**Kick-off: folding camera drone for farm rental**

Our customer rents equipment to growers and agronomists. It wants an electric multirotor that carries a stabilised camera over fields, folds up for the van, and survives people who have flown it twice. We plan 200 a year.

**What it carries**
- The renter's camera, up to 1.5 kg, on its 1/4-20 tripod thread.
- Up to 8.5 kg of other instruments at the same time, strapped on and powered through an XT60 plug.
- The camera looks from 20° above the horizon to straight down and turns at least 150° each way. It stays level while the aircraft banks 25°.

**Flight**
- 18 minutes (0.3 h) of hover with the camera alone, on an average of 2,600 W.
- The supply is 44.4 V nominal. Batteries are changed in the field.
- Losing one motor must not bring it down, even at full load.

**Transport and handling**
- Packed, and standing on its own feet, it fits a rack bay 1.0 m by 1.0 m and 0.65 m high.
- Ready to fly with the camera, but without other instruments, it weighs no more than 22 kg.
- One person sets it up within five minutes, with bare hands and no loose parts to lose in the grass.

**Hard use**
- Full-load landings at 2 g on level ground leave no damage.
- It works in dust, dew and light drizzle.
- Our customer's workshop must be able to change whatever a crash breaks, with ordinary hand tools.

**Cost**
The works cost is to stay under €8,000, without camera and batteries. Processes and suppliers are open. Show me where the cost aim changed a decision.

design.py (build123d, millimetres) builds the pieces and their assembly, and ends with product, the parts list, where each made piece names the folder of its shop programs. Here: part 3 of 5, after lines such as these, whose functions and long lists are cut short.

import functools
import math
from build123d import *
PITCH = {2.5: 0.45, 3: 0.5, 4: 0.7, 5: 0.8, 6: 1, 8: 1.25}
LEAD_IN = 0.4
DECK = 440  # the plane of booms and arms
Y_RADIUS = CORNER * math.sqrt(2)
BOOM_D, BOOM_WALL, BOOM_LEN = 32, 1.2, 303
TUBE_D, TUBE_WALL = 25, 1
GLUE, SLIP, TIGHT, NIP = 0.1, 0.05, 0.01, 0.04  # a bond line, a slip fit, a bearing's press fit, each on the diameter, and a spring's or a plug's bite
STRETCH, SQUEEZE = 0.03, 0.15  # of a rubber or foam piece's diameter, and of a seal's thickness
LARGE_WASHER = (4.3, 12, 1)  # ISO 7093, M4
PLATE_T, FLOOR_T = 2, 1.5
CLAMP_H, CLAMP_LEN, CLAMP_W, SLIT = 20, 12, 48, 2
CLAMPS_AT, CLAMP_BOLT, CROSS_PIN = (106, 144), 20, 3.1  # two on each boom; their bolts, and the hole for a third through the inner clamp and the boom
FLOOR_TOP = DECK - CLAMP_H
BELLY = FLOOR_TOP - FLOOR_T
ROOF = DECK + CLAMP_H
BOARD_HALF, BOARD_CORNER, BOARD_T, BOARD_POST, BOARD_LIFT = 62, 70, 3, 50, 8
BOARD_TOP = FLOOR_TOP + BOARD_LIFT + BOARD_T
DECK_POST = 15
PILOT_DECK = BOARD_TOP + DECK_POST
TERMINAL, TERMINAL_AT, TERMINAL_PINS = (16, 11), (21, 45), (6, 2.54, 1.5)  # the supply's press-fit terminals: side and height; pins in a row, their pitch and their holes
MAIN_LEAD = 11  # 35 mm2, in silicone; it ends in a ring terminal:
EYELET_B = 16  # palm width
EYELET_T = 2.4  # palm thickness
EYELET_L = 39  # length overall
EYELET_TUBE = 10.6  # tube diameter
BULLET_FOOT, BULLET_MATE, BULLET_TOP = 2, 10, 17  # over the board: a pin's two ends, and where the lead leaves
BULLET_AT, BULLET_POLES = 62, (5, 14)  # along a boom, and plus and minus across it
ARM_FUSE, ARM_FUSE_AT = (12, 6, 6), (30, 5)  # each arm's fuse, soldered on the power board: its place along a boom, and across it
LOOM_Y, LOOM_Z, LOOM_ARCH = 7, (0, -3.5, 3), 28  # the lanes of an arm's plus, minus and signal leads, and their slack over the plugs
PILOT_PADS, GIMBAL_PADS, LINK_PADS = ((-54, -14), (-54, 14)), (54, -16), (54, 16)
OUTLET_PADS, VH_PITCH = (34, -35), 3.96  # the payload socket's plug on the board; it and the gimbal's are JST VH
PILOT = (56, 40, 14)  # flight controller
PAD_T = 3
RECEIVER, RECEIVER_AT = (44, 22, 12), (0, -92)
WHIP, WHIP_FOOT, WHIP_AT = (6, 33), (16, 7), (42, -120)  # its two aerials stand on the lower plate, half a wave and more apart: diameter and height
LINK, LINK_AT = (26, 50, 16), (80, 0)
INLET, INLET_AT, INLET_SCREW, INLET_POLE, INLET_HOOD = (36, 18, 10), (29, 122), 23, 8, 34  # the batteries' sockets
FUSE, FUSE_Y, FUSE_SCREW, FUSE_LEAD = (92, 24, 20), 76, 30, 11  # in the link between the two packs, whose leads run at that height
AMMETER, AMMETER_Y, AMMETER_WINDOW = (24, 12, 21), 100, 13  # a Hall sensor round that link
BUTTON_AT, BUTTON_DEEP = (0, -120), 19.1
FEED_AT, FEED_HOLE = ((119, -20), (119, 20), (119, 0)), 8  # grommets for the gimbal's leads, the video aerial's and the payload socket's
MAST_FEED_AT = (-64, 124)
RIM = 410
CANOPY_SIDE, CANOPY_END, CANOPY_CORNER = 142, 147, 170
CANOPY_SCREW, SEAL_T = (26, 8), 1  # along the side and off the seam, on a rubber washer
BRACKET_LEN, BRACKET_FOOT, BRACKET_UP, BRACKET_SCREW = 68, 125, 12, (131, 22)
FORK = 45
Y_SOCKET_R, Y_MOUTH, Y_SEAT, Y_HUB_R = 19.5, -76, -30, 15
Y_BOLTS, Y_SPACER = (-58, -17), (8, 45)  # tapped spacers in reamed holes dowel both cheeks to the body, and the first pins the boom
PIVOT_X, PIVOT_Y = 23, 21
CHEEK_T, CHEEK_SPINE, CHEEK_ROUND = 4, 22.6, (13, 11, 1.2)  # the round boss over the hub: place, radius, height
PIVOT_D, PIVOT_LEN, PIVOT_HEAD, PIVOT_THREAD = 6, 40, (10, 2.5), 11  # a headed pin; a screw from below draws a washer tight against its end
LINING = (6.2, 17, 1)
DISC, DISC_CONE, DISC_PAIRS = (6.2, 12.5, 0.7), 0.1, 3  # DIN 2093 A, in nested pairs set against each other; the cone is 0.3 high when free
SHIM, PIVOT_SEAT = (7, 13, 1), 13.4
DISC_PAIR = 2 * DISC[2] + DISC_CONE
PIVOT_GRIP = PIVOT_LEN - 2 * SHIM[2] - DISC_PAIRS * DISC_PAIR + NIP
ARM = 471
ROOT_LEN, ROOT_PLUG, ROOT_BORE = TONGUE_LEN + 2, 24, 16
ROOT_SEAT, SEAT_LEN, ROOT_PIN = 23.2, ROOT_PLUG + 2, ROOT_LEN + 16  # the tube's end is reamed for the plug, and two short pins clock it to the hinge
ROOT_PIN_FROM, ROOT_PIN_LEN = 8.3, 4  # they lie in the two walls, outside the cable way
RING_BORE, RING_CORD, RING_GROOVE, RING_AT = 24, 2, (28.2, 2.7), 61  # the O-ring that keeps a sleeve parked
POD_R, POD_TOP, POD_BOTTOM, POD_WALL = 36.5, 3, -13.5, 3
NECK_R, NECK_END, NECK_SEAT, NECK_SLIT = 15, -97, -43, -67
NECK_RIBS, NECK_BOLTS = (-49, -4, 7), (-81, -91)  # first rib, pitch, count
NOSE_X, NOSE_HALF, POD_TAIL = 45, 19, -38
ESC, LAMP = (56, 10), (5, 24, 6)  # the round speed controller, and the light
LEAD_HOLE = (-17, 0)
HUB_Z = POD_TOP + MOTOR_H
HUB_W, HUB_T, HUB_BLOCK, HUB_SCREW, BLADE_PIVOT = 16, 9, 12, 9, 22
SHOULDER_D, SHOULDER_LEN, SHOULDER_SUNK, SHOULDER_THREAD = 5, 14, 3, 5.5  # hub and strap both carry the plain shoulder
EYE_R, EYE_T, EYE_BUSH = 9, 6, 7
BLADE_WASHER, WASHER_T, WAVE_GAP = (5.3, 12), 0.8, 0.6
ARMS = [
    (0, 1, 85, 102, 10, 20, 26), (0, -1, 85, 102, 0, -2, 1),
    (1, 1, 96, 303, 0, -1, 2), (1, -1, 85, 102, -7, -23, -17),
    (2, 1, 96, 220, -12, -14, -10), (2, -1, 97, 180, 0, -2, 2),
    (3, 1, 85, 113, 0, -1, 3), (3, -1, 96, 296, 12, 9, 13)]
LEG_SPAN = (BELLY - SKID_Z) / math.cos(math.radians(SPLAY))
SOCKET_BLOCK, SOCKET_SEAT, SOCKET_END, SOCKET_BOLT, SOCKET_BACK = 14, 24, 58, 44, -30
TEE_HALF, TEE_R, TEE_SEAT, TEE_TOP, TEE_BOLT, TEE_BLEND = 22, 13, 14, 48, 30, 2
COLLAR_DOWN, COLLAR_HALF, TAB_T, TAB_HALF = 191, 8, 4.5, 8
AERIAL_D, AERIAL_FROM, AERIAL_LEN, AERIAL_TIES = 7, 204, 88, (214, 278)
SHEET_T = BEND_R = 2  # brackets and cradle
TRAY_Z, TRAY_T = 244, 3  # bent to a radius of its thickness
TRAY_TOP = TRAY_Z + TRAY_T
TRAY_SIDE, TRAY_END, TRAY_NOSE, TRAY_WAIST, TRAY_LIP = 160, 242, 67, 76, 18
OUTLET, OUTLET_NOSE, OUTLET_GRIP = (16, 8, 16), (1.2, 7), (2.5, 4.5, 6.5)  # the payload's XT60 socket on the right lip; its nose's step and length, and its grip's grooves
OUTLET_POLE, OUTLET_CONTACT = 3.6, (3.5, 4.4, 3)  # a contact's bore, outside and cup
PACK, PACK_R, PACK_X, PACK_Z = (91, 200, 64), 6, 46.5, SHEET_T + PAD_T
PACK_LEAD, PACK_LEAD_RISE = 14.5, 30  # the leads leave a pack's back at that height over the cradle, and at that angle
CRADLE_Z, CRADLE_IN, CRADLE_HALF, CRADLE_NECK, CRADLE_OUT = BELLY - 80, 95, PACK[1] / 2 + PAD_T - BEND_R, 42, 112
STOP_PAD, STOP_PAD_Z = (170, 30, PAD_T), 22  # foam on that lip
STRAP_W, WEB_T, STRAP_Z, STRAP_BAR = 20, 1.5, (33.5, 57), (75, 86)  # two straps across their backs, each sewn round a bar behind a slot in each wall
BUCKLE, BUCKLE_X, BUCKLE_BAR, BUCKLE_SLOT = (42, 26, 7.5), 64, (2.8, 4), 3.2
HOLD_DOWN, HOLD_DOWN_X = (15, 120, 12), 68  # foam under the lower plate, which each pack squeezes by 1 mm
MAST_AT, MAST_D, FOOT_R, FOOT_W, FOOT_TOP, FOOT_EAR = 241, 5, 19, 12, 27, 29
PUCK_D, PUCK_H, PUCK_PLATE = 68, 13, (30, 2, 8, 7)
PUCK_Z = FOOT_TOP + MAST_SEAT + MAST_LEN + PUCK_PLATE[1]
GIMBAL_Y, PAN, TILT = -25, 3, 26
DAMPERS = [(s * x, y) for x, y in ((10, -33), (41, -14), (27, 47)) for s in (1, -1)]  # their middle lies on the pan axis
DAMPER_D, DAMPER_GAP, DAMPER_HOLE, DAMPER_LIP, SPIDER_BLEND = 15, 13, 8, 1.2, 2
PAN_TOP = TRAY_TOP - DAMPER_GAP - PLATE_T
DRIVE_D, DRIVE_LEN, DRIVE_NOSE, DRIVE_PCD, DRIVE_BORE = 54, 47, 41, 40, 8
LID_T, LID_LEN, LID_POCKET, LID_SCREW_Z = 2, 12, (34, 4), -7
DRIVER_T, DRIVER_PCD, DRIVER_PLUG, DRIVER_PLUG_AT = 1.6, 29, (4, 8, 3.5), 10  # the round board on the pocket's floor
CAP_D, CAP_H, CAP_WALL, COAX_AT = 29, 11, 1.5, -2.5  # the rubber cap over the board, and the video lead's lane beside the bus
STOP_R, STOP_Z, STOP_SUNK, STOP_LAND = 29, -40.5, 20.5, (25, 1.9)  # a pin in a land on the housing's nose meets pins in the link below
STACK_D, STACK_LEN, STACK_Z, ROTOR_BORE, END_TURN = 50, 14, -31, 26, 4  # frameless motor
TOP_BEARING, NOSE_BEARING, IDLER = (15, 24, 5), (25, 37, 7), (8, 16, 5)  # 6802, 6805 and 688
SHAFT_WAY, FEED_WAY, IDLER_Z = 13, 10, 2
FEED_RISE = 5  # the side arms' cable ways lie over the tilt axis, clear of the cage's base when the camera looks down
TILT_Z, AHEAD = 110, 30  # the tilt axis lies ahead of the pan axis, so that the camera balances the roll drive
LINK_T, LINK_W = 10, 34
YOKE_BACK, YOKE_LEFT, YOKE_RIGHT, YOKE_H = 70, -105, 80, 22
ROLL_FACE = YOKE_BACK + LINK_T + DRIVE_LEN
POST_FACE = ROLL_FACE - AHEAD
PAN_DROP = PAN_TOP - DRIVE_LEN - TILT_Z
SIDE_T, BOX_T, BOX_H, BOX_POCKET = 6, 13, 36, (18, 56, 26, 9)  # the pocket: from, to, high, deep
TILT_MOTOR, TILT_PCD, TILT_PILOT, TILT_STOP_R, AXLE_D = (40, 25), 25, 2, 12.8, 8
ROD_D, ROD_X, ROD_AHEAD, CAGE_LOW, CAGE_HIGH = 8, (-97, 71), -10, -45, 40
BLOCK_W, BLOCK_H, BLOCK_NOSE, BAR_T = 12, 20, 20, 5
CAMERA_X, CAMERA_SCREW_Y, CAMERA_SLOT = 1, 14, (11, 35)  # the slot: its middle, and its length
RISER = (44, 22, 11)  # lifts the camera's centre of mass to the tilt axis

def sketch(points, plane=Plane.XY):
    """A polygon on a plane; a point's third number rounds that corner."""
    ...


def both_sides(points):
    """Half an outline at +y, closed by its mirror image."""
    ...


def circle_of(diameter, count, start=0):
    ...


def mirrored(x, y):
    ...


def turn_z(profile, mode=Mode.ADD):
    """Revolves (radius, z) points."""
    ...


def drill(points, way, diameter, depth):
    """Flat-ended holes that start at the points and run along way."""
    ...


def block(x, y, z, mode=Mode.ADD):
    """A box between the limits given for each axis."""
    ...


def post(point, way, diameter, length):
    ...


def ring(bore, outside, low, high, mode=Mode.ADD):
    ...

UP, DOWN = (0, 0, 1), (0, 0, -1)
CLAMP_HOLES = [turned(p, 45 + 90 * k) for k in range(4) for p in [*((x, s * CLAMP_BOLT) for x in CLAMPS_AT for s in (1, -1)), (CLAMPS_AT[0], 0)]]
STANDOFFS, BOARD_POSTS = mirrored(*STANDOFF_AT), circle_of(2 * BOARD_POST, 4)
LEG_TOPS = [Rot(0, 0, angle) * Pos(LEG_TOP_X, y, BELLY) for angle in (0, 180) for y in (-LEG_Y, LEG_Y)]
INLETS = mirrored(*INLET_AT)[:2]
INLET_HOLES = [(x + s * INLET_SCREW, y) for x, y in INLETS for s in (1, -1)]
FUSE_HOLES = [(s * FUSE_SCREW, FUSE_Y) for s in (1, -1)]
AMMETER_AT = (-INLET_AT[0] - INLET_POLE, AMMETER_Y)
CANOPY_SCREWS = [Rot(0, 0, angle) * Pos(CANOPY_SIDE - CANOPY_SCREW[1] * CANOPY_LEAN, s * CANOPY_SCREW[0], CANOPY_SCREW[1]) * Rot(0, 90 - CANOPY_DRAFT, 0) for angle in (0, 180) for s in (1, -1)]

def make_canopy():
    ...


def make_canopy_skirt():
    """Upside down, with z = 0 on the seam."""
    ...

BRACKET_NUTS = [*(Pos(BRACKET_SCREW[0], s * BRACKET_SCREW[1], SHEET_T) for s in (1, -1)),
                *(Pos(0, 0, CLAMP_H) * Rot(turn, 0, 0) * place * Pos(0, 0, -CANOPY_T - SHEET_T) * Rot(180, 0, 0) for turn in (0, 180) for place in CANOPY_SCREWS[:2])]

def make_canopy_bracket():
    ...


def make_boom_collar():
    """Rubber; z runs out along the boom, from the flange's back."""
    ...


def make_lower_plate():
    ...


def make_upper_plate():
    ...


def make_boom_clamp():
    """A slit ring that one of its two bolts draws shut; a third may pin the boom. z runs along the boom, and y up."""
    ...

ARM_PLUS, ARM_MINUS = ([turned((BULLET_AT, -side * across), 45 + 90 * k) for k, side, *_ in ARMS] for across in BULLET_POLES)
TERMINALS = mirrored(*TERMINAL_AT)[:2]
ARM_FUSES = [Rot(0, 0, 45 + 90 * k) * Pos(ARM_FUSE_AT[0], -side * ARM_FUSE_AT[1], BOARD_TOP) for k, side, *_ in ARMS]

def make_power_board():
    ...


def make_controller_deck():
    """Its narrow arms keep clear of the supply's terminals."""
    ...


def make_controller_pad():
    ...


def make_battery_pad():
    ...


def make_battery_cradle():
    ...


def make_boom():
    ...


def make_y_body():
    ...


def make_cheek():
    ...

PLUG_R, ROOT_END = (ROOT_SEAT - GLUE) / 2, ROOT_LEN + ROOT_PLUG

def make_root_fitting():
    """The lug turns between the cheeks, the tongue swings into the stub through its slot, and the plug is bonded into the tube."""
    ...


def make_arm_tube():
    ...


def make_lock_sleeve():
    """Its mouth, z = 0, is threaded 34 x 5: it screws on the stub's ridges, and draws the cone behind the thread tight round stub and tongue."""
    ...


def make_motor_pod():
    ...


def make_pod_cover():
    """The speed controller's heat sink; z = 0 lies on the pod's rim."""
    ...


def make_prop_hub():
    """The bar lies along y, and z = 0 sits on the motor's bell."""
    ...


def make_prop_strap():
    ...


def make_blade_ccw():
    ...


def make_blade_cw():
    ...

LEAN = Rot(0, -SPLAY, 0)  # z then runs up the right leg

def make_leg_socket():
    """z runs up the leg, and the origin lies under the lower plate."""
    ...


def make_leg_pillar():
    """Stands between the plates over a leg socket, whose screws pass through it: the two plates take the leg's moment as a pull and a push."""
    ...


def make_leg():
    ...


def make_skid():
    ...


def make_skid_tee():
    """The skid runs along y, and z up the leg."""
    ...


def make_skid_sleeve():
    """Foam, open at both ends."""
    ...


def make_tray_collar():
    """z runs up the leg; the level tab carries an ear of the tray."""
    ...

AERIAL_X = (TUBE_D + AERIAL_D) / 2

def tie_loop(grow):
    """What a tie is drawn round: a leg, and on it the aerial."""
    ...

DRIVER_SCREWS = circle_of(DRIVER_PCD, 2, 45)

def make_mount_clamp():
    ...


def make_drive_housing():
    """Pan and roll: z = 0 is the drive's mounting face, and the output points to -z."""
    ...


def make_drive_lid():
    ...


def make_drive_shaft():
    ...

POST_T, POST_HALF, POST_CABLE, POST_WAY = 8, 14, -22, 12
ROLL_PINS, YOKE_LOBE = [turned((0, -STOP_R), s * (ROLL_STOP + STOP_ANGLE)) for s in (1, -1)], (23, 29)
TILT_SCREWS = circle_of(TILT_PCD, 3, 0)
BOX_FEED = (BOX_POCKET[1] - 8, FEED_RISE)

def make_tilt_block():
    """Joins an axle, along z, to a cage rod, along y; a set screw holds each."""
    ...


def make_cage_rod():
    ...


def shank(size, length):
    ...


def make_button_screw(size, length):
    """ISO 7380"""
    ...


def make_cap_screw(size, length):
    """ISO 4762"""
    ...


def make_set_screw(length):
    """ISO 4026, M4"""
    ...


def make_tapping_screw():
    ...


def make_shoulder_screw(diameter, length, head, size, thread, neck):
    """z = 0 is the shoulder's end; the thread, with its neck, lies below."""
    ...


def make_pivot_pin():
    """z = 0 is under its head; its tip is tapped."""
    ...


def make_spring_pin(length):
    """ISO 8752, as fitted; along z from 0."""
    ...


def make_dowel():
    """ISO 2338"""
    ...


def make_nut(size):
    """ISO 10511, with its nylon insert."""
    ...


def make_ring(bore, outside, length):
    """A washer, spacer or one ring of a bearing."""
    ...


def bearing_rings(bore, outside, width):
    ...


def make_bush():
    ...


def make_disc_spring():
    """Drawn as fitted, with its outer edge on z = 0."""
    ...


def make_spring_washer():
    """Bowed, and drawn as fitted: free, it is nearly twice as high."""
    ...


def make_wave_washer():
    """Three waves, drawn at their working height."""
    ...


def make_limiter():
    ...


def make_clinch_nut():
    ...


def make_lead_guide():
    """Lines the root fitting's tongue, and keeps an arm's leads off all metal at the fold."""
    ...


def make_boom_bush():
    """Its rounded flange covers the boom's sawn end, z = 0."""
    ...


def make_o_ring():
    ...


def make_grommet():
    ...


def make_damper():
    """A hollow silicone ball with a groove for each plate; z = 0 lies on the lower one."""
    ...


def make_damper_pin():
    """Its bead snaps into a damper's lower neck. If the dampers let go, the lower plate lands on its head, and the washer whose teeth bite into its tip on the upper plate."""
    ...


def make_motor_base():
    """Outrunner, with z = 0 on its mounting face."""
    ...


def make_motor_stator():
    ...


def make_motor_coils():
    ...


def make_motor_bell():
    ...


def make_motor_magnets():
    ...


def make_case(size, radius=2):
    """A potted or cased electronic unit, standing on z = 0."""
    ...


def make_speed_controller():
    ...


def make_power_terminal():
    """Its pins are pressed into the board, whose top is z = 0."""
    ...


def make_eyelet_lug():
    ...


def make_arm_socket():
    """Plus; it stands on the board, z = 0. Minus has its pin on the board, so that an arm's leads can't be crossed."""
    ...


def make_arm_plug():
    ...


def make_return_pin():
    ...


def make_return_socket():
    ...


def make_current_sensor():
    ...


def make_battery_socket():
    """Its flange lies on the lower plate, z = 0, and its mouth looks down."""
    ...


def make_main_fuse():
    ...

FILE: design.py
PLUG_H = 20


def make_battery_plug():
    with BuildPart() as plug:
        add(Pos(0, 0, -INLET[2] - PLUG_H) * make_case((INLET[0], INLET[1], PLUG_H)))
        block((2 - INLET[0] / 2, INLET[0] / 2 - 2), (1.5 - (INLET[1] + NIP) / 2, (INLET[1] + NIP) / 2 - 1.5), (-INLET[2], -1))
    return plug.part


BUCKLE_END = (BUCKLE[0] - BUCKLE_BAR[0]) / 2


def make_pack_strap(bar):
    """One half of a strap, sewn round a bar of the cradle's right wall and round its buckle's bar, which lies at x = bar."""
    side, back, half = PACK_X + PACK[0] / 2, PACK[1] / 2, (-STRAP_W / 2, STRAP_W / 2)
    bars = [((CRADLE_IN, CRADLE_IN + SHEET_T), STRAP_BAR), ((bar - BUCKLE_BAR[0] / 2, bar + BUCKLE_BAR[0] / 2), (back + WEB_T, back + WEB_T + BUCKLE_BAR[1]))]
    with BuildPart() as strap:
        extrude(sketch([(bar, back), (side, back, PACK_R), (side, STRAP_BAR[0]), (side + WEB_T, STRAP_BAR[0]), (side + WEB_T, back + WEB_T, PACK_R + WEB_T), (bar, back + WEB_T)]), STRAP_W / 2, both=True)
        for x, y in bars:
            block((x[0] - WEB_T, x[1] + WEB_T), (y[0] - WEB_T, y[1] + WEB_T), half)
            block(x, y, half, Mode.SUBTRACT)
    return strap.part


def make_buckle():
    """Closed, with its back on z = 0; its two halves are drawn as one"""
    length, width, height = BUCKLE
    with BuildPart() as buckle:
        with BuildSketch(Plane.XY.offset(WEB_T)):
            RectangleRounded(length, width, 2)
            with Locations(*[(s * (BUCKLE_END - (BUCKLE_BAR[0] + BUCKLE_SLOT) / 2), 0) for s in (1, -1)]):
                Rectangle(BUCKLE_SLOT, STRAP_W + 1, mode=Mode.SUBTRACT)
        extrude(amount=BUCKLE_BAR[1])
        add(make_case((length - 2 * (BUCKLE_BAR[0] + BUCKLE_SLOT + 1), width, height)))
        drill([(0, s * (width / 2 + 4), 0) for s in (1, -1)], UP, 14, height)  # where fingers press the prongs
    return buckle.part


def make_arming_button():
    with BuildPart() as button:
        turn_z([(0, -14), (4.75, -14), (4.75, -4), (3.5, -4), (3.5, 0), (5.3, 0), (5.3, 1.8), (3.5, 1.8), (3.5, 3), (2, 3), (2, 8), (0, 8)])
        block((-3, 3), (-0.3, 0.3), (-BUTTON_DEEP, -14))  # solder tags
    return button.part


def make_puck():
    r = PUCK_D / 2
    with BuildPart() as puck:
        turn_z([(0, 0), (r - 4, 0, 3), (r + 0.8, 5, 2.5), (r - 7, PUCK_H - 1.2, 6), (r - 11, PUCK_H - 1), (r - 11.6, PUCK_H - 2), (r - 12.4, PUCK_H - 0.6), (0, PUCK_H)])
    return puck.part


def make_aerial():
    with BuildPart() as aerial:
        turn_z([(0, 0), (AERIAL_D / 2, 0), (AERIAL_D / 2, -AERIAL_LEN, 2), (0, -AERIAL_LEN)])
    return aerial.part


def make_whip():
    """A quarter-wave aerial on its foot."""
    (d, high), (foot, foot_high) = WHIP, WHIP_FOOT
    with BuildPart() as whip:
        turn_z([(0, 0), (foot / 2, 0), (foot / 2, foot_high, 2), (d / 2, foot_high), (d / 2, high, 2), (0, high)])
    return whip.part


def outlet_section(width, depth):
    """XT60: two corners are cut off, as its key."""
    key = 0.35 * depth
    return sketch(both_sides([(-width / 2, depth / 2, 0.6), (width / 2 - key, depth / 2, 0.6), (width / 2, depth / 2 - key, 0.6)]))


def make_payload_socket():
    """An XT60 socket, mouth down; z = 0 is its back, where the leads are soldered."""
    (width, depth, length), (wall, nose) = OUTLET, OUTLET_NOSE
    with BuildPart() as socket:
        extrude(outlet_section(width, depth), length - nose, dir=DOWN)
        extrude(outlet_section(width - 2 * wall, depth - 2 * wall), length, dir=DOWN)
        with Locations(*[(-1, s * depth / 2, -z) for s in (1, -1) for z in OUTLET_GRIP]):
            Box(width - 6, 1, 1, mode=Mode.SUBTRACT)
        with Locations((0, depth / 2 - wall, -length), (0, wall - depth / 2, -length)):  # the slit between the poles
            Box(1.4, 2, 2 * nose - 2, mode=Mode.SUBTRACT)
        drill([(s * OUTLET_POLE, 0, 0) for s in (1, -1)], DOWN, OUTLET_CONTACT[1], length)
    return socket.part


def make_socket_contact():
    """Its solder cup stands out behind the socket."""
    bore, outside, cup = OUTLET_CONTACT
    with BuildPart() as contact:
        post((0, 0, cup), DOWN, outside, cup + OUTLET[2] - 0.5)
        drill([(0, 0, -OUTLET[2])], UP, bore, OUTLET_NOSE[1] + 1)
    return contact.part


def make_cable_tie():
    """Drawn shut."""
    with BuildPart() as tie:
        extrude(tie_loop(1.1), 1.8, both=True)
        extrude(tie_loop(0), 1.8, both=True, mode=Mode.SUBTRACT)
        block((AERIAL_X + AERIAL_D / 2 + 0.5, AERIAL_X + AERIAL_D / 2 + 5), (-3, 3), (-3, 3))
    return tie.part


def make_drive_stack():
    """The stator of a frameless 50 x 14 motor."""
    with BuildPart() as stack:
        ring(35, STACK_D, 0, STACK_LEN)
        with PolarLocations(0, 18):
            block((16.3, 18.7), (-0.6, 0.6), (0, STACK_LEN), Mode.SUBTRACT)
    return stack.part


def make_drive_windings():
    with BuildPart() as windings:
        ring(37.6, STACK_D - 3.2, -END_TURN, 0)
        ring(37.6, STACK_D - 3.2, STACK_LEN, STACK_LEN + END_TURN)
        with PolarLocations(0, 18):
            block((17.9, 18.7), (-0.5, 0.5), (-1, STACK_LEN + 1))
            block((17.9, 20), (-0.5, 0.5), (-1, 0))
            block((17.9, 20), (-0.5, 0.5), (STACK_LEN, STACK_LEN + 1))
    return windings.part


def make_drive_rotor():
    with BuildPart() as rotor:
        ring(ROTOR_BORE, 33.8, -2, STACK_LEN + 2)
        with PolarLocations(0, 20):
            block((14.8, 18), (-0.25, 0.25), (-2, STACK_LEN + 2), Mode.SUBTRACT)
    return rotor.part


def make_drive_board():
    """The encoder is on its underside, z = 0; the bus comes in at one keyed socket and goes on from the other."""
    with BuildPart() as board:
        ring(DRIVE_BORE + 2, LID_POCKET[0] - 0.2, 0, DRIVER_T)
        drill([(x, y, 0) for x, y in DRIVER_SCREWS], UP, 2.7, DRIVER_T)
        for s in (1, -1):
            add(Pos(s * DRIVER_PLUG_AT, 0, DRIVER_T) * make_case(DRIVER_PLUG, 0.6))
    return board.part


def make_cable_cap():
    """Plugs the opening over a drive's board; z = 0 is under its flange."""
    r = CAP_D / 2
    with BuildPart() as cap:
        turn_z([(r - CAP_WALL, -PLATE_T), (r * (1 + STRETCH), -PLATE_T), (r * (1 + STRETCH), 0), (r + 2, 0), (r + 2, CAP_WALL), (r, CAP_WALL), (r, CAP_H, 2.5), (0, CAP_H), (0, CAP_H - CAP_WALL), (r - CAP_WALL, CAP_H - CAP_WALL, 1)])
        drill([(DRIVER_PLUG_AT, 0, CAP_H)], DOWN, 3.8, 2 * CAP_WALL)
        drill([(0, COAX_AT, CAP_H)], DOWN, 1.3, 2 * CAP_WALL)
    return cap.part


def make_vent_plug():
    with BuildPart() as plug:
        turn_z([*shank(3, 3), (2, 0), (2, 4), (3.2, 4), (3.2, 10), (0, 10)])
    return plug.part


def make_tilt_case():
    """An enclosed gimbal motor; z = 0 is its mounting face, and its shaft points to -z."""
    r, length = TILT_MOTOR[0] / 2, TILT_MOTOR[1]
    with BuildPart() as case:
        turn_z([(AXLE_D / 2 + 0.02, -TILT_PILOT), (SHAFT_WAY / 2 - TIGHT, -TILT_PILOT), (SHAFT_WAY / 2 - TIGHT, 0), (r - 1, 0), (r, 1), (r, length - 1.5), (r - 1.5, length), (0, length), (0, length - 3), (r - 1.2, length - 3), (r - 1.2, 5), (AXLE_D / 2 + 0.02, 5)])
        drill([(x, y, 0) for x, y in TILT_SCREWS], UP, 3, 5)
    return case.part


def make_tilt_stator():
    with BuildPart() as stator:
        ring(23, TILT_MOTOR[0] - 2.4, 6, TILT_MOTOR[1] - 4)
        with PolarLocations(0, 12):
            block((11, 16.5), (-0.6, 0.6), (0, TILT_MOTOR[1]), Mode.SUBTRACT)
    return stator.part


TILT_SHAFT = YOKE_RIGHT + SIDE_T - ROD_X[1]


def make_tilt_rotor():
    end = -TILT_SHAFT - BLOCK_W / 2
    with BuildPart() as rotor:
        turn_z([(0, end), (AXLE_D / 2 - LEAD_IN, end), (AXLE_D / 2, end + LEAD_IN), (AXLE_D / 2, 5.1), (6, 5.1), (6, 7), (11, 7), (11, TILT_MOTOR[1] - 5), (0, TILT_MOTOR[1] - 5)])
        block((AXLE_D / 2 - 0.5, AXLE_D), (-4, 4), (end, end + BLOCK_W - 2), Mode.SUBTRACT)  # flat for the set screw
    return rotor.part


CAMERA_FRONT, CAMERA_RIGHT, CAMERA_TOP, LENS_Z = -16, 47, 64, 33
LENS_D, LENS_LEN, LENS_RIBS, HOOD_D, HOOD_LEN = 65, 62, 40, 82, 25
LENS_THROAT, LENS_SPIGOT, LENS_CLAW = 43.5, 5, (46.1, 3)  # E-mount bayonet, its claws drawn as one ring


def make_camera():
    """A full-frame mirrorless body; the origin is its 1/4-20 UNC tripod thread."""
    with BuildPart() as camera:
        extrude(sketch([(CAMERA_RIGHT, 22, 5), (-74, 22, 7), (-74, -28, 12), (-47, -28, 6), (-43, CAMERA_FRONT, 3), (CAMERA_RIGHT, CAMERA_FRONT, 7)]), CAMERA_TOP, dir=UP)
        fillet(camera.faces().sort_by(Axis.Z)[-1].edges(), 2.5)
        loft([sketch([(-w, front, 3), (w, front, 3), (w, back, 3), (-w, back, 3)], Plane.XY.offset(z)) for w, front, back, z in ((25, -22, 30, CAMERA_TOP - 1), (15, -6, 21, CAMERA_TOP + 16))], ruled=True)  # viewfinder
        for x, y, d, h in ((-36, 4, 20, 7), (-61, 10, 18, 5), (-61, -16, 12, 3), (36, 2, 8, 2)):  # dials and shutter button
            post((x, y, CAMERA_TOP - 1), UP, d, h + 1)
        block((-30, 41), (22, 25), (6, 54))  # screen
        block((-9, 9), (0, 18), (CAMERA_TOP + 14.5, CAMERA_TOP + 17), Mode.SUBTRACT)  # accessory shoe
        for x, z, d in ((-34, 12, 7), (-36, 55, 4), (37, 54, 5)):  # lens release, focus lamp and infrared window
            post((x, CAMERA_FRONT, z), (0, -1, 0), d, 1.2)
        post((-60, -22, CAMERA_TOP - 12), UP, 16, 4)  # the grip's dial
        block((-77, CAMERA_RIGHT + 3), (2, 4), (CAMERA_TOP - 12, CAMERA_TOP - 5))  # strap lugs
        drill([(0, 0, 0)], UP, 6.35, 6)
        drill([(0, CAMERA_FRONT, LENS_Z)], (0, 1, 0), LENS_THROAT, LENS_SPIGOT)
        drill([(0, CAMERA_FRONT + LENS_CLAW[1], LENS_Z)], (0, 1, 0), LENS_CLAW[0], LENS_SPIGOT - LENS_CLAW[1])
    return camera.part


def make_lens():
    """Along z from the mount, with its petal hood; y is up."""
    r, hood, end = LENS_D / 2, HOOD_D / 2, LENS_LEN + HOOD_LEN
    throat, claw = (LENS_THROAT - SLIP) / 2, (LENS_CLAW[0] - SLIP) / 2
    with BuildPart() as lens:
        turn_z([(0, -LENS_SPIGOT), (claw, -LENS_SPIGOT), (claw, -LENS_CLAW[1]), (throat, -LENS_CLAW[1]), (throat, 0), (r - 3, 0),
                (r - 3, 9), (r - 1, 10), (r - 1, 16), (r, 16.5), (r, 32), (r - 1, 32.5), (r - 1, 36), (r, 36.5), (r, LENS_LEN - 4), (hood - 2, LENS_LEN + 3), (hood, end), (hood - 1.6, end), (hood - 3.6, LENS_LEN + 3), (r - 5, LENS_LEN - 2), (0, LENS_LEN - 2)])
        with PolarLocations(0, LENS_RIBS):  # on the zoom and the focus ring
            for rings in ((18, 30.5), (39, LENS_LEN - 7)):
                block((r - 0.5, r + 1), (-0.7, 0.7), rings, Mode.SUBTRACT)
        for angle in (45, 135):  # scallops between the petals
            with Locations(Rot(0, 0, angle) * Pos(0, 0, end + 11) * Rot(0, 90, 0)):
                Cylinder(26, 2 * HOOD_D, mode=Mode.SUBTRACT)
        block((-hood / 2, hood / 2), (-HOOD_D, HOOD_D), (end - 11, end + 1), Mode.SUBTRACT)  # top and bottom petals are the shorter
    return lens.part


def make_lens_glass():
    with BuildPart() as glass:
        turn_z([(0, 0), (LENS_D / 2 - 7, 0), (LENS_D / 2 - 7, 1), (LENS_D / 4, 3), (0, 4)])
    return glass.part


# ---------------------------------------------------------------- places

OVER = Rot(180, 0, 0)
ALONG_X = Rot(0, 90, 0)  # lays a piece's z along x
UPRIGHT = Location(Plane(x_dir=(0, 1, 0), z_dir=(1, 0, 0), origin=(0, 0, 0)))  # z along x, and y up
FRONT, BACK = Rot(90, 0, 0), Rot(-90, 0, 0)  # z to -y, and to +y
BRACKETS = [Pos(0, 0, FLOOR_TOP) * Rot(0, 0, angle) for angle in (0, 180)]
BOOMS = [Pos(0, 0, DECK) * Rot(0, 0, 45 + 90 * k) for k in range(4)]
YS = [boom * Pos(Y_RADIUS, 0) for boom in BOOMS]

HINGES = [YS[k] * Rot(0, 0, -side * FORK) * Pos(PIVOT_X, -side * PIVOT_Y) for k, side, *_ in ARMS]
PIVOT_TOPS, PIVOT_FEET = ([hinge * turn * Pos(0, 0, PIVOT_GRIP / 2) for hinge in HINGES] for turn in (Location(), OVER))
PIVOT_TIPS = [top * Pos(0, 0, SHIM[2] - PIVOT_LEN) * OVER for top in PIVOT_TOPS]
DISCS = [Pos(0, 0, SHIM[2] + pair * DISC_PAIR + k * DISC[2]) * (Pos(0, 0, DISC[2] + DISC_CONE) * OVER if pair % 2 else Location()) for pair in range(DISC_PAIRS) for k in (0, 1)]
ARM_AT = [hinge * Rot(0, 0, -side * fold) * Pos(0, side * PIVOT_Y) for hinge, (_, side, fold, *_) in zip(HINGES, ARMS)]
SLEEVES = [arm * Pos(row[3], 0) * ALONG_X for arm, row in zip(ARM_AT, ARMS)]
PODS = [arm * Pos(ARM, 0) for arm in ARM_AT]
MOTORS = [pod * Pos(0, 0, POD_TOP) for pod in PODS]
HUBS = [pod * Pos(0, 0, HUB_Z) * Rot(0, 0, row[4]) for pod, row in zip(PODS, ARMS)]
EYES = [hub * Pos(0, s * BLADE_PIVOT, HUB_T) for hub in HUBS for s in (1, -1)]
BLADES = [eye * Pos(0, 0, WASHER_T + EYE_T / 2) * Rot(0, 0, 180 + ARMS[i // 2][6 - i % 2] - ARMS[i // 2][4]) for i, eye in enumerate(EYES)]
LEGS = [top * LEAN for top in LEG_TOPS]
TEES = [leg * Pos(0, 0, -LEG_SPAN) for leg in LEGS]
LEG_BOLTS = [leg * Pos(0, 0, -down) for leg in LEGS for down in (SOCKET_BOLT, COLLAR_DOWN, LEG_SPAN - TEE_BOLT)]
LEG_SIDES = [FRONT if i // 3 % 2 == 0 else BACK for i in range(len(LEG_BOLTS))]  # heads look away from the other leg
VIDEO_LEG = LEGS[1]
WHIPS = [(s * WHIP_AT[0], WHIP_AT[1]) for s in (1, -1)]
SHELL_SCREWS = [Pos(0, 0, DECK) * turn * place for turn in (Location(), OVER) for place in CANOPY_SCREWS]
TIES = [VIDEO_LEG * Pos(0, 0, -down) for down in AERIAL_TIES]
STRAPS = [Pos(0, 0, CRADLE_Z + z) * Rot(0, angle, 0) for z, angle in zip(STRAP_Z, (0, 180))]  # their buckles lie right and left
MAST = BOOMS[1] * Pos(MAST_AT, 0)
MOUNT = Pos(0, GIMBAL_Y, 0)
PANNED = MOUNT * Rot(0, 0, PAN)
LEVELLED = PANNED * Pos(0, -AHEAD, TILT_Z)
TILTED = LEVELLED * Rot(TILT, 0, 0)
ROLL_DRIVE = LEVELLED * Location(Plane((0, ROLL_FACE, 0), x_dir=(-1, 0, 0), z_dir=(0, 1, 0)))
CASES = [MOUNT * Pos(0, 0, PAN_TOP), ROLL_DRIVE]
SHAFTS = [PANNED * Pos(0, 0, PAN_TOP), ROLL_DRIVE]
OUTPUTS = [shaft * Pos(0, 0, -DRIVE_LEN) for shaft in SHAFTS]
RIGHT_ARM = LEVELLED * Pos(YOKE_RIGHT, 0) * UPRIGHT
LEFT_ARM = LEVELLED * Pos(YOKE_LEFT, 0) * UPRIGHT * OVER
BLOCKS = [TILTED * Pos(x, 0) * UPRIGHT * turn for x, turn in zip(ROD_X, (OVER, Location()))]
CAMERA = TILTED * Pos(CAMERA_X, CAMERA_SCREW_Y, CAGE_LOW + RISER[2])
LENS = CAMERA * Pos(0, CAMERA_FRONT, LENS_Z) * FRONT
OUTLET_AT = Pos(TRAY_SIDE + 2 * TRAY_T + OUTLET[0] / 2, -16, TRAY_Z + 14)
CATCHES = [MOUNT * Pos(x, y, PAN_TOP - DAMPER_LIP) * OVER for x, y in DAMPERS[2:]]
SENSOR, SENSOR_AT = (20, 14, 5), (-60, ROD_AHEAD)
CONVERTER, CONVERTER_AT = (38, 16, 9), (-4, ROD_AHEAD)  # under the camera
GIMBAL_BOARD = (BOX_POCKET[1] - BOX_POCKET[0] - 18, BOX_POCKET[2] - 3, 7.5)
DRIVE_BOARD_Z = -LID_POCKET[1]
CAPS = [case * Pos(0, 0, z) for case, z in zip(CASES, (PLATE_T, POST_T))]
LINK_PINS = [OUTPUTS[0] * Pos(0, STOP_R, -LINK_T), *(OUTPUTS[1] * Pos(x, y, -LINK_T) for x, y in ROLL_PINS)]


def flat(points, z, turn=Location()):
    return [Pos(x, y, z) * turn for x, y in points]


# ---------------------------------------------------------------- words for the product's lists

def names(piece, count, batch=0):
    """The copies of a piece that come count to a set."""
    return [f"{piece}-{batch * count + k + 1}" for k in range(count)]


def kit(batch, *pieces):
    """One set's copies; a piece is a name, or (name, count)."""
    return [c for p in pieces for c in (names(p, 1, batch) if isinstance(p, str) else names(*p, batch))]


def blade_name(i):
    arm, hand = i // 2, ARMS[i // 2][1]
    return f"{'Clockwise' if hand > 0 else 'Anticlockwise'} blade-{2 * sum(row[1] == hand for row in ARMS[:arm]) + i % 2 + 1}"


def spot(place, *point):
    return [round(v, 3) for v in (place * Pos(*point)).position]


def way(place, *vector):
    return [round(v, 5) for v in ((place * Pos(*vector)).position - place.position).normalized()]


def put(copies, direction=UP, travel=30):
    return {"put": [copies] if isinstance(copies, str) else copies, "from": list(direction), "travel": travel}


def group(name, first, *steps):
    return {"group": name, "steps": [{"put": [first] if isinstance(first, str) else first}, *steps]}


def made(material, finish, **more):
    return {"material": material, "finish": finish, **more}


def bought(name, material, finish, grams, **more):
    return {"bought": name, "material": material, "finish": finish, "grams": grams, **more}


def thread(male, d, pitch, start, end):
    return {"male": male, "d": d, "pitch": pitch, "from": list(start), "to": list(end)}


def tapped(points, size, low, high):
    return [thread(False, size, PITCH[size], (x, y, low), (x, y, high)) for x, y in points]


def cable(d, colour, *runs):
    """A run is (body, place, corner, corner, ...), bent to 3.3 diameters at its corners; between two runs the cable hangs free."""
    through = []
    for body, place, *corners in runs:
        points = [Vector(*c) for c in corners]
        ways = [(b - a).normalized() for a, b in zip(points, points[1:])]
        marks = [(points[0], ways[0])]
        for corner, before, after in zip(points[1:], ways, ways[1:]):
            lead = 3.3 * d * math.tan(math.radians(before.get_angle(after) / 2))
            marks += [(corner - before * lead, before), (corner + after * lead, after)]
        marks.append((points[-1], ways[-1]))
        through += [[body, spot(place, *p), way(place, *w)] for k, (p, w) in enumerate(marks) if not k or (p - marks[k - 1][0]).length > 0.5]
    return {"d": d, "finish": f"{colour} rubber", "through": through}


def draped(*points):
    """Corners close together on a smooth curve through the points."""
    curve = Edge.make_spline([Vector(*p) for p in points])
    return [tuple(curve @ (k / (3 * len(points)))) for k in range(3 * len(points) + 1)]


def bundle(d, colours, *runs):
    """Leads that lie round one way, side by side."""
    through, leads = cable(1.8, "black", *runs)["through"], [[] for _ in colours]
    frame = Plane((0, 0, 0), z_dir=through[0][2])
    for body, point, heading in through:
        ahead = Vector(heading)
        across = frame.x_dir - (frame.z_dir + ahead) * (frame.x_dir.dot(ahead) / (1 + frame.z_dir.dot(ahead)))  # carried on without twist
        frame = Plane(point, x_dir=across, z_dir=ahead)
        for lead, offset in zip(leads, circle_of(d / math.sin(math.pi / len(colours)), len(colours))):
            lead.append([body, spot(frame.location, *offset, 0), heading])
    return [{"d": d, "finish": f"{colour} rubber", "through": lead} for colour, lead in zip(colours, leads)]


def arm_loom(i):
    """Plus, minus and signal from the body to an arm's speed controller, and on to its motor and light.
    They lie in loose waves in the arm tube, which take up the 35 mm that slide in through the guide as the arm unfolds."""
    corner, side = ARMS[i][:2]
    arm, y, esc_top = f"arm {i + 1}", -side * LOOM_Y, POD_BOTTOM + ESC[1]
    pilot, plug, mouth = PILOT_DECK + PLATE_T + PAD_T + PILOT[2] - DECK, BOARD_TOP + BULLET_TOP - DECK, Y_RADIUS + Y_SEAT - BOOM_LEN
    starts = [[(BULLET_AT, -side * pole, plug), (BULLET_AT, -side * pole, plug + LOOM_ARCH), (mouth, -side * across, z + 3), (mouth + 20, y, z)] for pole, across, z in zip(BULLET_POLES, (4, 8.5), LOOM_Z)]
    starts.append([(16, y, pilot), (16, y, pilot + 7), (70, y, pilot + 7), (mouth, y, LOOM_Z[2] + 4.5), (mouth + 20, y, LOOM_Z[2])])
    loom = []
    for d, start, lane, z in zip((3.2, 3.2, 2), starts, (-1, 1, 0), LOOM_Z):
        fork = [(Y_RADIUS + LOOM_Y, y, z), (Y_RADIUS + LOOM_Y + 3.1, y - side * 3.1, z)]
        waves = [(ROOT_END + 34 + 26 * k, 6.5 * (-1) ** k, z) for k in range(7)]
        row = [(ARM - 160, lane * 2.8, z), (ARM - 110, lane * 2.8, -6), (ARM - math.sqrt(ESC[0] ** 2 / 4 - (lane * 2.8) ** 2), lane * 2.8, -6)]
        loom.append(cable(d, "black", ("frame", BOOMS[corner], *start, *fork), (arm, ARM_AT[i], (0, 0, z), (ROOT_END + 12, 0, z), *waves, *row)))
    loom += [cable(2.4, "black", (arm, PODS[i], (LEAD_HOLE[0] + u, v, esc_top), (LEAD_HOLE[0] + u, v, POD_TOP))) for u, v in circle_of(3, 3)]
    return loom + [cable(1.2, colour, (arm, PODS[i], (ESC[0] / 2 - 1, s * 7, POD_BOTTOM + 3), (NOSE_X - LAMP[0] + 0.5, s * 7, POD_BOTTOM + 3))) for colour, s in (("red", 1), ("black", -1))]


def body_loom():
    """Batteries to fuse and board, the flight controller's leads, the aerials' and the payload socket's."""
    home, low, pack, high = Location(), CRADLE_Z + PACK_LEAD, PACK[1] / 2, ROOF - 12
    (x, y), link, lug = INLET_AT, FLOOR_TOP + FUSE_LEAD, BOARD_TOP + TERMINAL[1] + EYELET_TUBE / 2
    side, front, lead = PILOT[0] / 2, PILOT[1] / 2, PILOT_DECK + PLATE_T + PAD_T + 4.5
    knee = low + (y - pack) * math.tan(math.radians(PACK_LEAD_RISE))
    loom = [cable(MAIN_LEAD, colour, ("frame", home, (s * x + pole, pack, low), (s * x + pole, y, knee), (s * x + pole, y, FLOOR_TOP - INLET[2] - PLUG_H))) for s in (1, -1) for colour, pole in (("red", -INLET_POLE), ("black", INLET_POLE))]
    for s, colour in ((1, "red"), (-1, "black")):
        loom.append(cable(MAIN_LEAD, colour, ("frame", home, (s * (x - INLET_POLE), y - INLET[1] / 2, lug), (s * TERMINAL_AT[0], TERMINAL_AT[1] + EYELET_L - EYELET_B / 2, lug))))
        loom.append(cable(MAIN_LEAD, "black", ("frame", home, (s * (x + INLET_POLE), y - INLET[1] / 2, link), (s * (x + INLET_POLE), FUSE_Y + FUSE[1] / 2, link))))
    routes = [
        *((3, [(*pads, BOARD_TOP), (*pads, lead), (-side, pads[1], lead)]) for pads in PILOT_PADS),
        (2.4, [(*LINK_PADS, BOARD_TOP), (*LINK_PADS, high), (LINK_AT[0], LINK_PADS[1], high), (LINK_AT[0], LINK_PADS[1], FLOOR_TOP + LINK[2])]),
        (2.4, [(12, -front, lead), (12, RECEIVER_AT[1], lead), (12, RECEIVER_AT[1], FLOOR_TOP + RECEIVER[2])]),
        (2.4, [(side, 0, lead), (*LINK_AT, lead), (*LINK_AT, FLOOR_TOP + LINK[2])]),
        (2.4, [(-22, -front, lead), (-22, -70, lead), (*BUTTON_AT, lead), (*BUTTON_AT, BELLY + BUTTON_DEEP)]),
        (2, [(-12, front, lead), (-12, 60, lead), (*AMMETER_AT, lead), (*AMMETER_AT, FLOOR_TOP + AMMETER[2])]),
        (2, [(LINK_AT[0] + 8, FEED_AT[1][1], FLOOR_TOP + LINK[2]), (LINK_AT[0] + 8, FEED_AT[1][1], high), (*FEED_AT[1], high), (*FEED_AT[1], RIM - 14), (165, 38, RIM - 34),
             spot(VIDEO_LEG, AERIAL_X + 1.2, 0, -100), spot(VIDEO_LEG, AERIAL_X + 1.2, 0, -AERIAL_FROM)]),
        (3, [(-22, front, lead), (-22, 70, lead), (*MAST_FEED_AT, lead), (*MAST_FEED_AT, RIM - 8), spot(MAST, -46, -24, -36), spot(MAST, -12, -20, -12), spot(MAST, -12, -18, 24),
             spot(MAST, -12, -12, 50), spot(MAST, -12, -12, PUCK_Z)])]
    for x, y in WHIPS:
        jack = math.copysign(RECEIVER[0] / 2, x), RECEIVER_AT[1]
        routes.append((2, [(*jack, FLOOR_TOP + 3), (x, jack[1], FLOOR_TOP + 3), (x, y + WHIP_FOOT[0] / 2, FLOOR_TOP + 3)]))
    for s, colour in ((-1, "red"), (1, "black")):  # an XT60 has plus at its square end, and minus at its keyed end
        pads, feed = (OUTLET_PADS[0], OUTLET_PADS[1] + s * VH_PITCH / 2), (FEED_AT[2][0], FEED_AT[2][1] + 1.2 * s)
        hang = draped((*feed, RIM - 20), (FEED_AT[2][0] + 12, feed[1], RIM - 55), spot(OUTLET_AT, s * OUTLET_POLE - 6, 3, 50), spot(OUTLET_AT, s * OUTLET_POLE, 0, 16))
        loom.append(cable(2.2, colour, ("frame", home, (*pads, BOARD_TOP), (*pads, high + 4), (*feed, high + 4), *hang, spot(OUTLET_AT, s * OUTLET_POLE, 0, OUTLET_CONTACT[2]))))
    return loom + [cable(d, "black", ("frame", home, *corners)) for d, corners in routes]


def gimbal_loom():
    """The fused bus runs from the power board over the tray, and through both hollow shafts to the controller in the left arm; the video lead runs beside it, from the camera to the video link."""
    home, board = Location(), DRIVE_BOARD_Z + DRIVER_T + DRIVER_PLUG[2]
    feed, bar, floor, high = BOX_FEED[0], YOKE_BACK - 3.2, TRAY_TOP + 2, ROOF - 12
    bus_z, motor_z, coax_z = (FEED_RISE + lane for lane in (-0.6, 2.6, -3))  # in the idler arm's cable way
    left, right, end, axle = YOKE_LEFT - BOX_T + 2, YOKE_RIGHT + SIDE_T + 2.4, BOX_POCKET[0] + 2, ROD_X[0] + BLOCK_W / 2
    arch = [(-DRIVER_PLUG_AT, 0, board), (-DRIVER_PLUG_AT, 0, board + 6.2), (1.9, 0, board + 6.2), (1.9, 0, -12), (0, 0, -30)]  # from a drive's board into its shaft
    bus = ("black", "black", "grey")  # plus, minus, and the CAN pair
    under, behind, axis = -DRIVE_LEN - LINK_T - 3, POST_FACE + POST_T + CAP_H + 7, -DRIVE_LEN - PAN_DROP
    hole, jack, port, shelf = axis + PAN_DROP - LINK_T + POST_CABLE, (LINK_AT[0] + 8, -22), CAMERA_X + CAMERA_RIGHT, CAGE_LOW + 6

    def over_tray(lane):
        x, y = FEED_AT[0]
        sag = [(x, y, RIM - 20), (x + 9, y + 6, RIM - 62), (146, 0, floor + 44), (142, -6, floor + 10), (126, -17, floor + 0.5), (97, -3, floor + 1), (68, 9, floor + 5), (46, 7, floor + 11), (30, -6, floor + 15)]
        return [(x, y + lane, high), *draped(*((u, v + lane, w) for u, v, w in sag))]

    def down_rod(z, lane, level=shelf):
        rod = ROD_X[0] + ROD_D / 2 + 1
        return [(axle + 4.6, 0, z), (axle + 3, lane - 5, -BLOCK_H / 2 - 2), (rod, ROD_AHEAD + lane, -BLOCK_H - 4), (rod, ROD_AHEAD + lane, level)]

    def along_arm(lane):
        return [(lane, 0, -42), (lane, 0, under), (lane, POST_FACE - 40, under), (lane, POST_FACE - 8, hole), (lane, behind, hole)]

    loom = [
        cable(3.2, "black", ("frame", home, (*GIMBAL_PADS, BOARD_TOP), (*GIMBAL_PADS, high), *over_tray(0.8), (DRIVER_PLUG_AT, GIMBAL_Y, floor + 16), (DRIVER_PLUG_AT, GIMBAL_Y, PAN_TOP + board))),
        *bundle(1.6, bus, ("frame", CASES[0], *arch), ("pan", SHAFTS[0], *along_arm(0), (-DRIVER_PLUG_AT, behind, axis), (-DRIVER_PLUG_AT, POST_FACE + board, axis))),
        *bundle(1.6, bus, ("pan", CASES[1], *arch),
                ("roll", LEVELLED, (0, ROLL_FACE - 42, 0), (0, bar, 0), (-76, bar, 0), (-94, feed, bus_z), (YOKE_LEFT - 8, feed, bus_z), (YOKE_LEFT - 8, end + GIMBAL_BOARD[0], bus_z))),
        *bundle(1.2, ["black"] * 4, ("roll", LEVELLED, (YOKE_LEFT - 8, end + GIMBAL_BOARD[0], motor_z), (YOKE_LEFT - 8, feed, motor_z), (-94, feed, motor_z), (-76, bar, 10), (54, bar, 10),
                                     (72, feed, FEED_RISE), (right, feed, FEED_RISE), (right, TILT_MOTOR[0] / 2, 0))),
        cable(2.4, "black", ("tilt", TILTED, (port + 1.2, 20, -15), (port + 1.2, 20, shelf), (port - 14, ROD_AHEAD, shelf), (CONVERTER_AT[0] + CONVERTER[0] / 2, ROD_AHEAD, shelf))),
        cable(1.4, "black", ("tilt", TILTED, (SENSOR_AT[0] + SENSOR[0] / 2, ROD_AHEAD, CAGE_LOW + 2), (CONVERTER_AT[0] - CONVERTER[0] / 2, ROD_AHEAD, CAGE_LOW + 2))),
        cable(1.2, "black", ("frame", home, (*jack, FLOOR_TOP + LINK[2]), (*jack, high), *over_tray(-1.6), (0, GIMBAL_Y + COAX_AT, floor + 16), (0, GIMBAL_Y + COAX_AT, PAN_TOP - 20)),
              ("pan", SHAFTS[0], *along_arm(COAX_AT), (0, behind, axis + COAX_AT), (0, POST_FACE - 20, axis + COAX_AT)),
              ("roll", LEVELLED, (0, ROLL_FACE - 42, COAX_AT), (0, bar, COAX_AT), (-76, bar, COAX_AT), (-94, feed, coax_z), (left - 1.25, feed, coax_z), (left - 1.25, end, -1.45), (left - 1.25, 0, -1.45), (left + 8, 0, -1.45)),
              ("tilt", TILTED, (axle - 4, 0, -1.45), *down_rod(-1.45, -1.8), (CONVERTER_AT[0] - CONVERTER[0] / 2, ROD_AHEAD - 1.8, shelf)))]
    for lane, tail in ((1.45, [*down_rod(1.45, 1.8), (CAMERA_X - 56, ROD_AHEAD + 1.8, shelf), (CAMERA_X - 56, ROD_AHEAD + 1.8, CAGE_LOW + RISER[2])]), (0, [*down_rod(0, 0, CAGE_LOW + 2), (SENSOR_AT[0] - SENSOR[0] / 2, ROD_AHEAD, CAGE_LOW + 2)])):
        loom.append(cable(1.4, "black", ("roll", LEVELLED, (left + 1, end, lane), (left - 1.25, 0, lane), (left + 8, 0, lane)), ("tilt", TILTED, (axle - 4, 0, lane), *tail)))
    return loom + [cable(1.6, "black", (body, case, (u, 16, DRIVE_BOARD_Z), (u, 16, -6.5), (u, 19.4, STACK_Z + STACK_LEN + END_TURN))) for body, case in zip(("frame", "pan"), CASES) for u in (-1.65, 0, 1.65)]


if __name__ == "__main__":
    bracket, collar, whip, contact = make_canopy_bracket(), make_boom_collar(), make_whip(), make_socket_contact()
    clamp, boom, y_body, cheek = make_boom_clamp(), make_boom(), make_y_body(), make_cheek()
    root, arm_tube, sleeve, pod, cover = make_root_fitting(), make_arm_tube(), make_lock_sleeve(), make_motor_pod(), make_pod_cover()
    hub, strap, blade_cw, blade_ccw = make_prop_hub(), make_prop_strap(), make_blade_cw(), make_blade_ccw()
    leg_socket, leg, skid, tee, foam, tray_collar = make_leg_socket(), make_leg(), make_skid(), make_skid_tee(), make_skid_sleeve(), make_tray_collar()
    housing, lid, shaft, mount_clamp, tilt_block, rod = make_drive_housing(), make_drive_lid(), make_drive_shaft(), make_mount_clamp(), make_tilt_block(), make_cage_rod()
    base, stator, coils, bell, magnets = make_motor_base(), make_motor_stator(), make_motor_coils(), make_motor_bell(), make_motor_magnets()
    stack, windings, rotor = make_drive_stack(), make_drive_windings(), make_drive_rotor()
    top_rings, nose_rings, idler_rings = bearing_rings(*TOP_BEARING), bearing_rings(*NOSE_BEARING), bearing_rings(*IDLER)
    button, cap_screw, nut = functools.cache(make_button_screw), functools.cache(make_cap_screw), functools.cache(make_nut)
    plain, case, set_screw = functools.cache(make_ring), functools.cache(make_case), functools.cache(make_set_screw)
    bush, o_ring, tapping, damper, grommet = make_bush(), make_o_ring(), make_tapping_screw(), make_damper(), make_grommet()
    pivot_pin, blade_screw = make_pivot_pin(), make_shoulder_screw(SHOULDER_D, SHOULDER_LEN, (8, 3), 4, SHOULDER_THREAD, 1)
    spring_pin, dowel, limiter, esc = functools.cache(make_spring_pin), make_dowel(), make_limiter(), make_speed_controller()
    terminal, lug, arm_socket, arm_plug = make_power_terminal(), make_eyelet_lug(), make_arm_socket(), make_arm_plug()
    drive_board, cable_cap, wave_washer = make_drive_board(), make_cable_cap(), make_wave_washer()
    spring_washer, clinch, guide, pack_pad, damper_pin = make_spring_washer(), make_clinch_nut(), make_lead_guide(), make_battery_pad(), make_damper_pin()
    inlet, plug, buckle, tie, vent = make_battery_socket(), make_battery_plug(), make_buckle(), make_cable_tie(), make_vent_plug()
    long_strap, short_strap = make_pack_strap(BUCKLE_END - BUCKLE_X), make_pack_strap(BUCKLE_END + BUCKLE_X)
    pillar, disc_spring, boom_bush, return_pin, return_socket = make_leg_pillar(), make_disc_spring(), make_boom_bush(), make_return_pin(), make_return_socket()

    assembly = Compound(children=[
        Pos(0, 0, BELLY) * make_lower_plate(),  # Lower plate-1
        Pos(0, 0, ROOF) * make_upper_plate(),  # Upper plate-1
        Pos(0, 0, DECK) * make_canopy(),  # Canopy-1
        Pos(0, 0, DECK) * OVER * make_canopy_skirt(),  # Canopy skirt-1
        *[place * plain(3.2, 7, SEAL_T) for place in SHELL_SCREWS],  # Canopy washer
        *[place * Pos(0, 0, SEAL_T * (1 - SQUEEZE)) * button(3, 8) for place in SHELL_SCREWS],  # Canopy screw
        *[place * bracket for place in BRACKETS],  # Canopy bracket
        *[place * hole * clinch for place in BRACKETS for hole in BRACKET_NUTS],  # Bracket nut
        *[place * button(3, 6) for place in flat(mirrored(*BRACKET_SCREW), BELLY, OVER)],  # Bracket screw
        *[place * Pos(x, 0) * UPRIGHT * clamp for place in BOOMS for x in CLAMPS_AT],  # Boom clamp
        *[place * cap_screw(3, 50) for place in flat(CLAMP_HOLES, ROOF + PLATE_T)],  # Clamp bolt
        *[place * nut(3) for place in flat(CLAMP_HOLES, BELLY, OVER)],  # Clamp nut
        *[place * Pos(CANOPY_CORNER + 0.1, 0) * ALONG_X * collar for place in BOOMS],  # Boom collar
        *[place * plain(3, 6, 2 * CLAMP_H) for place in flat(STANDOFFS, FLOOR_TOP)],  # Standoff
        *[place * button(3, 8) for place in flat(STANDOFFS, ROOF + PLATE_T)],  # Standoff screw
        Pos(0, 0, BOARD_TOP - BOARD_T) * make_power_board(),  # Power board-1
        *[place * terminal for place in flat(TERMINALS, BOARD_TOP)],  # Power terminal
        *[place * case(ARM_FUSE, 0.6) for place in ARM_FUSES],  # Arm fuse
        *[place * lug for place in flat(TERMINALS, BOARD_TOP + TERMINAL[1], Rot(0, 0, 90))],  # Cable lug
        *[place * button(8, 10) for place in flat(TERMINALS, BOARD_TOP + TERMINAL[1] + EYELET_T)],  # Terminal screw
        *[place * arm_socket for place in flat(ARM_PLUS, BOARD_TOP)],  # Arm socket
        *[place * arm_plug for place in flat(ARM_PLUS, BOARD_TOP)],  # Arm plug
        *[place * return_pin for place in flat(ARM_MINUS, BOARD_TOP)],  # Return pin
        *[place * return_socket for place in flat(ARM_MINUS, BOARD_TOP)],  # Return socket
        *[place * plain(3.2, 6, BOARD_LIFT) for place in flat(BOARD_POSTS, FLOOR_TOP)],  # Board spacer
        *[place * plain(3, 6, DECK_POST) for place in flat(BOARD_POSTS, BOARD_TOP)],  # Deck post
        *[place * button(3, 18) for place in flat(BOARD_POSTS, BELLY, OVER)],  # Board screw
        Pos(0, 0, PILOT_DECK) * make_controller_deck(),  # Controller deck-1
        *[place * button(3, 8) for place in flat(BOARD_POSTS, PILOT_DECK + PLATE_T)],  # Deck screw
        Pos(0, 0, PILOT_DECK + PLATE_T) * make_controller_pad(),  # Controller pad-1
        Pos(0, 0, PILOT_DECK + PLATE_T + PAD_T) * case(PILOT, 4),  # Flight controller-1
        Pos(*RECEIVER_AT, FLOOR_TOP) * case(RECEIVER),  # Receiver-1
        Pos(*LINK_AT, FLOOR_TOP) * case(LINK),  # Video link-1
        Pos(*BUTTON_AT, BELLY) * OVER * make_arming_button(),  # Arming button-1
        *[place * grommet for place in flat([*FEED_AT, MAST_FEED_AT], BELLY)],  # Grommet
        *[place * inlet for place in flat(INLETS, FLOOR_TOP)],  # Battery socket
        *[place * button(3, 6) for place in flat(INLET_HOLES, BELLY, OVER)],  # Socket screw
        Pos(0, FUSE_Y, FLOOR_TOP) * make_main_fuse(),  # Main fuse-1
        *[place * button(3, 6) for place in flat(FUSE_HOLES, BELLY, OVER)],  # Fuse screw
        Pos(*AMMETER_AT, FLOOR_TOP) * make_current_sensor(),  # Current sensor-1
        *[place * plug for place in flat(INLETS, FLOOR_TOP)],  # Battery plug
        Pos(0, 0, CRADLE_Z) * make_battery_cradle(),  # Battery cradle-1
        *[place * button(3, 14) for place in flat(STANDOFFS, BELLY - SHEET_T, OVER)],  # Cradle screw
        *[Pos(s * PACK_X, 0, CRADLE_Z + SHEET_T) * pack_pad for s in (1, -1)],  # Battery pad
        Pos(0, -PACK[1] / 2 - PAD_T, CRADLE_Z + STOP_PAD_Z) * BACK * case(STOP_PAD),  # Stop pad-1
        *[Pos(s * PACK_X, 0, CRADLE_Z + PACK_Z) * case(PACK, PACK_R) for s in (1, -1)],  # Battery
        *[Pos(s * HOLD_DOWN_X, 0, BELLY) * OVER * case(HOLD_DOWN) for s in (1, -1)],  # Hold-down pad
        *[place * Rot(0, 180, 0) * long_strap for place in STRAPS],  # Battery strap
        *[place * short_strap for place in STRAPS],  # Buckle strap
        *[place * Pos(BUCKLE_X, PACK[1] / 2) * BACK * buckle for place in STRAPS],  # Strap buckle

        *[place * Pos(Y_SEAT - BOOM_LEN, 0) * ALONG_X * Rot(0, 0, 90) * boom for place in YS],  # Boom
        *[place * Pos(Y_SEAT - BOOM_LEN, 0) * ALONG_X * boom_bush for place in YS],  # Boom bush
        *[place * y_body for place in YS],  # Y body
        *[place * turn * cheek for turn in (Location(), OVER) for place in YS],  # Cheek
        *[place * turn * Pos(0, 0, TUBE_D / 2) * plain(*LINING) for turn in (Location(), OVER) for place in HINGES],  # Friction washer

        *[place * Pos(x, 0, -Y_SPACER[1] / 2) * plain(4, Y_SPACER[0] - 2 * TIGHT, Y_SPACER[1]) for place in YS for x in Y_BOLTS],  # Cheek spacer
        *[place * turn * Pos(x, 0, CHEEK_SPINE) * plain(*LARGE_WASHER) for turn in (Location(), OVER) for place in YS for x in Y_BOLTS],  # Cheek washer
        *[place * turn * Pos(x, 0, CHEEK_SPINE + LARGE_WASHER[2]) * button(4, 12) for turn in (Location(), OVER) for place in YS for x in Y_BOLTS],  # Cheek screw
        *[place * plain(*SHIM) for place in PIVOT_TOPS + PIVOT_FEET],  # Pivot shim
        *[place * layer * disc_spring for layer in DISCS for place in PIVOT_FEET],  # Pivot disc spring
        *[place * Pos(0, 0, SHIM[2]) * pivot_pin for place in PIVOT_TOPS],  # Pivot pin
        *[place * plain(*LARGE_WASHER) for place in PIVOT_TIPS],  # Pivot washer
        *[place * Pos(0, 0, LARGE_WASHER[2]) * button(4, 10) for place in PIVOT_TIPS],  # Pivot screw

        *[place * (Location() if row[1] > 0 else OVER) * root for place, row in zip(ARM_AT, ARMS)],  # Root fitting
        *[place * turn * Pos(0, 0, TUBE_D / 2) * bush for place in HINGES for turn in (Location(), OVER)],  # Pivot bush
        *[place * ALONG_X * guide for place in ARM_AT],  # Lead guide
        *[place * Pos(ROOT_LEN, 0) * ALONG_X * arm_tube for place in ARM_AT],  # Arm tube
        *[place * Pos(ROOT_PIN, 0) * turn * Pos(0, 0, ROOT_PIN_FROM) * Rot(0, 0, 90) * spring_pin(ROOT_PIN_LEN) for place in ARM_AT for turn in (FRONT, BACK)],  # Root pin
        *[place * sleeve for place in SLEEVES],  # Lock sleeve
        *[place * Pos(0, 0, RING_AT) * o_ring for place in SLEEVES],  # Sleeve ring
        *[place * pod for place in PODS],  # Motor pod
        *[place * Pos(x, 0) * turn * Pos(0, 0, NECK_R) * button(3, 35) for place, turn in zip(PODS, [BACK if row[1] > 0 else FRONT for row in ARMS]) for x in NECK_BOLTS],  # Pod bolt
        *[place * Pos(x, 0) * turn * Pos(0, 0, NECK_R) * nut(3) for place, turn in zip(PODS, [FRONT if row[1] > 0 else BACK for row in ARMS]) for x in NECK_BOLTS],  # Pod nut
        *[place * Pos(0, 0, POD_BOTTOM) * cover for place in PODS],  # Pod cover
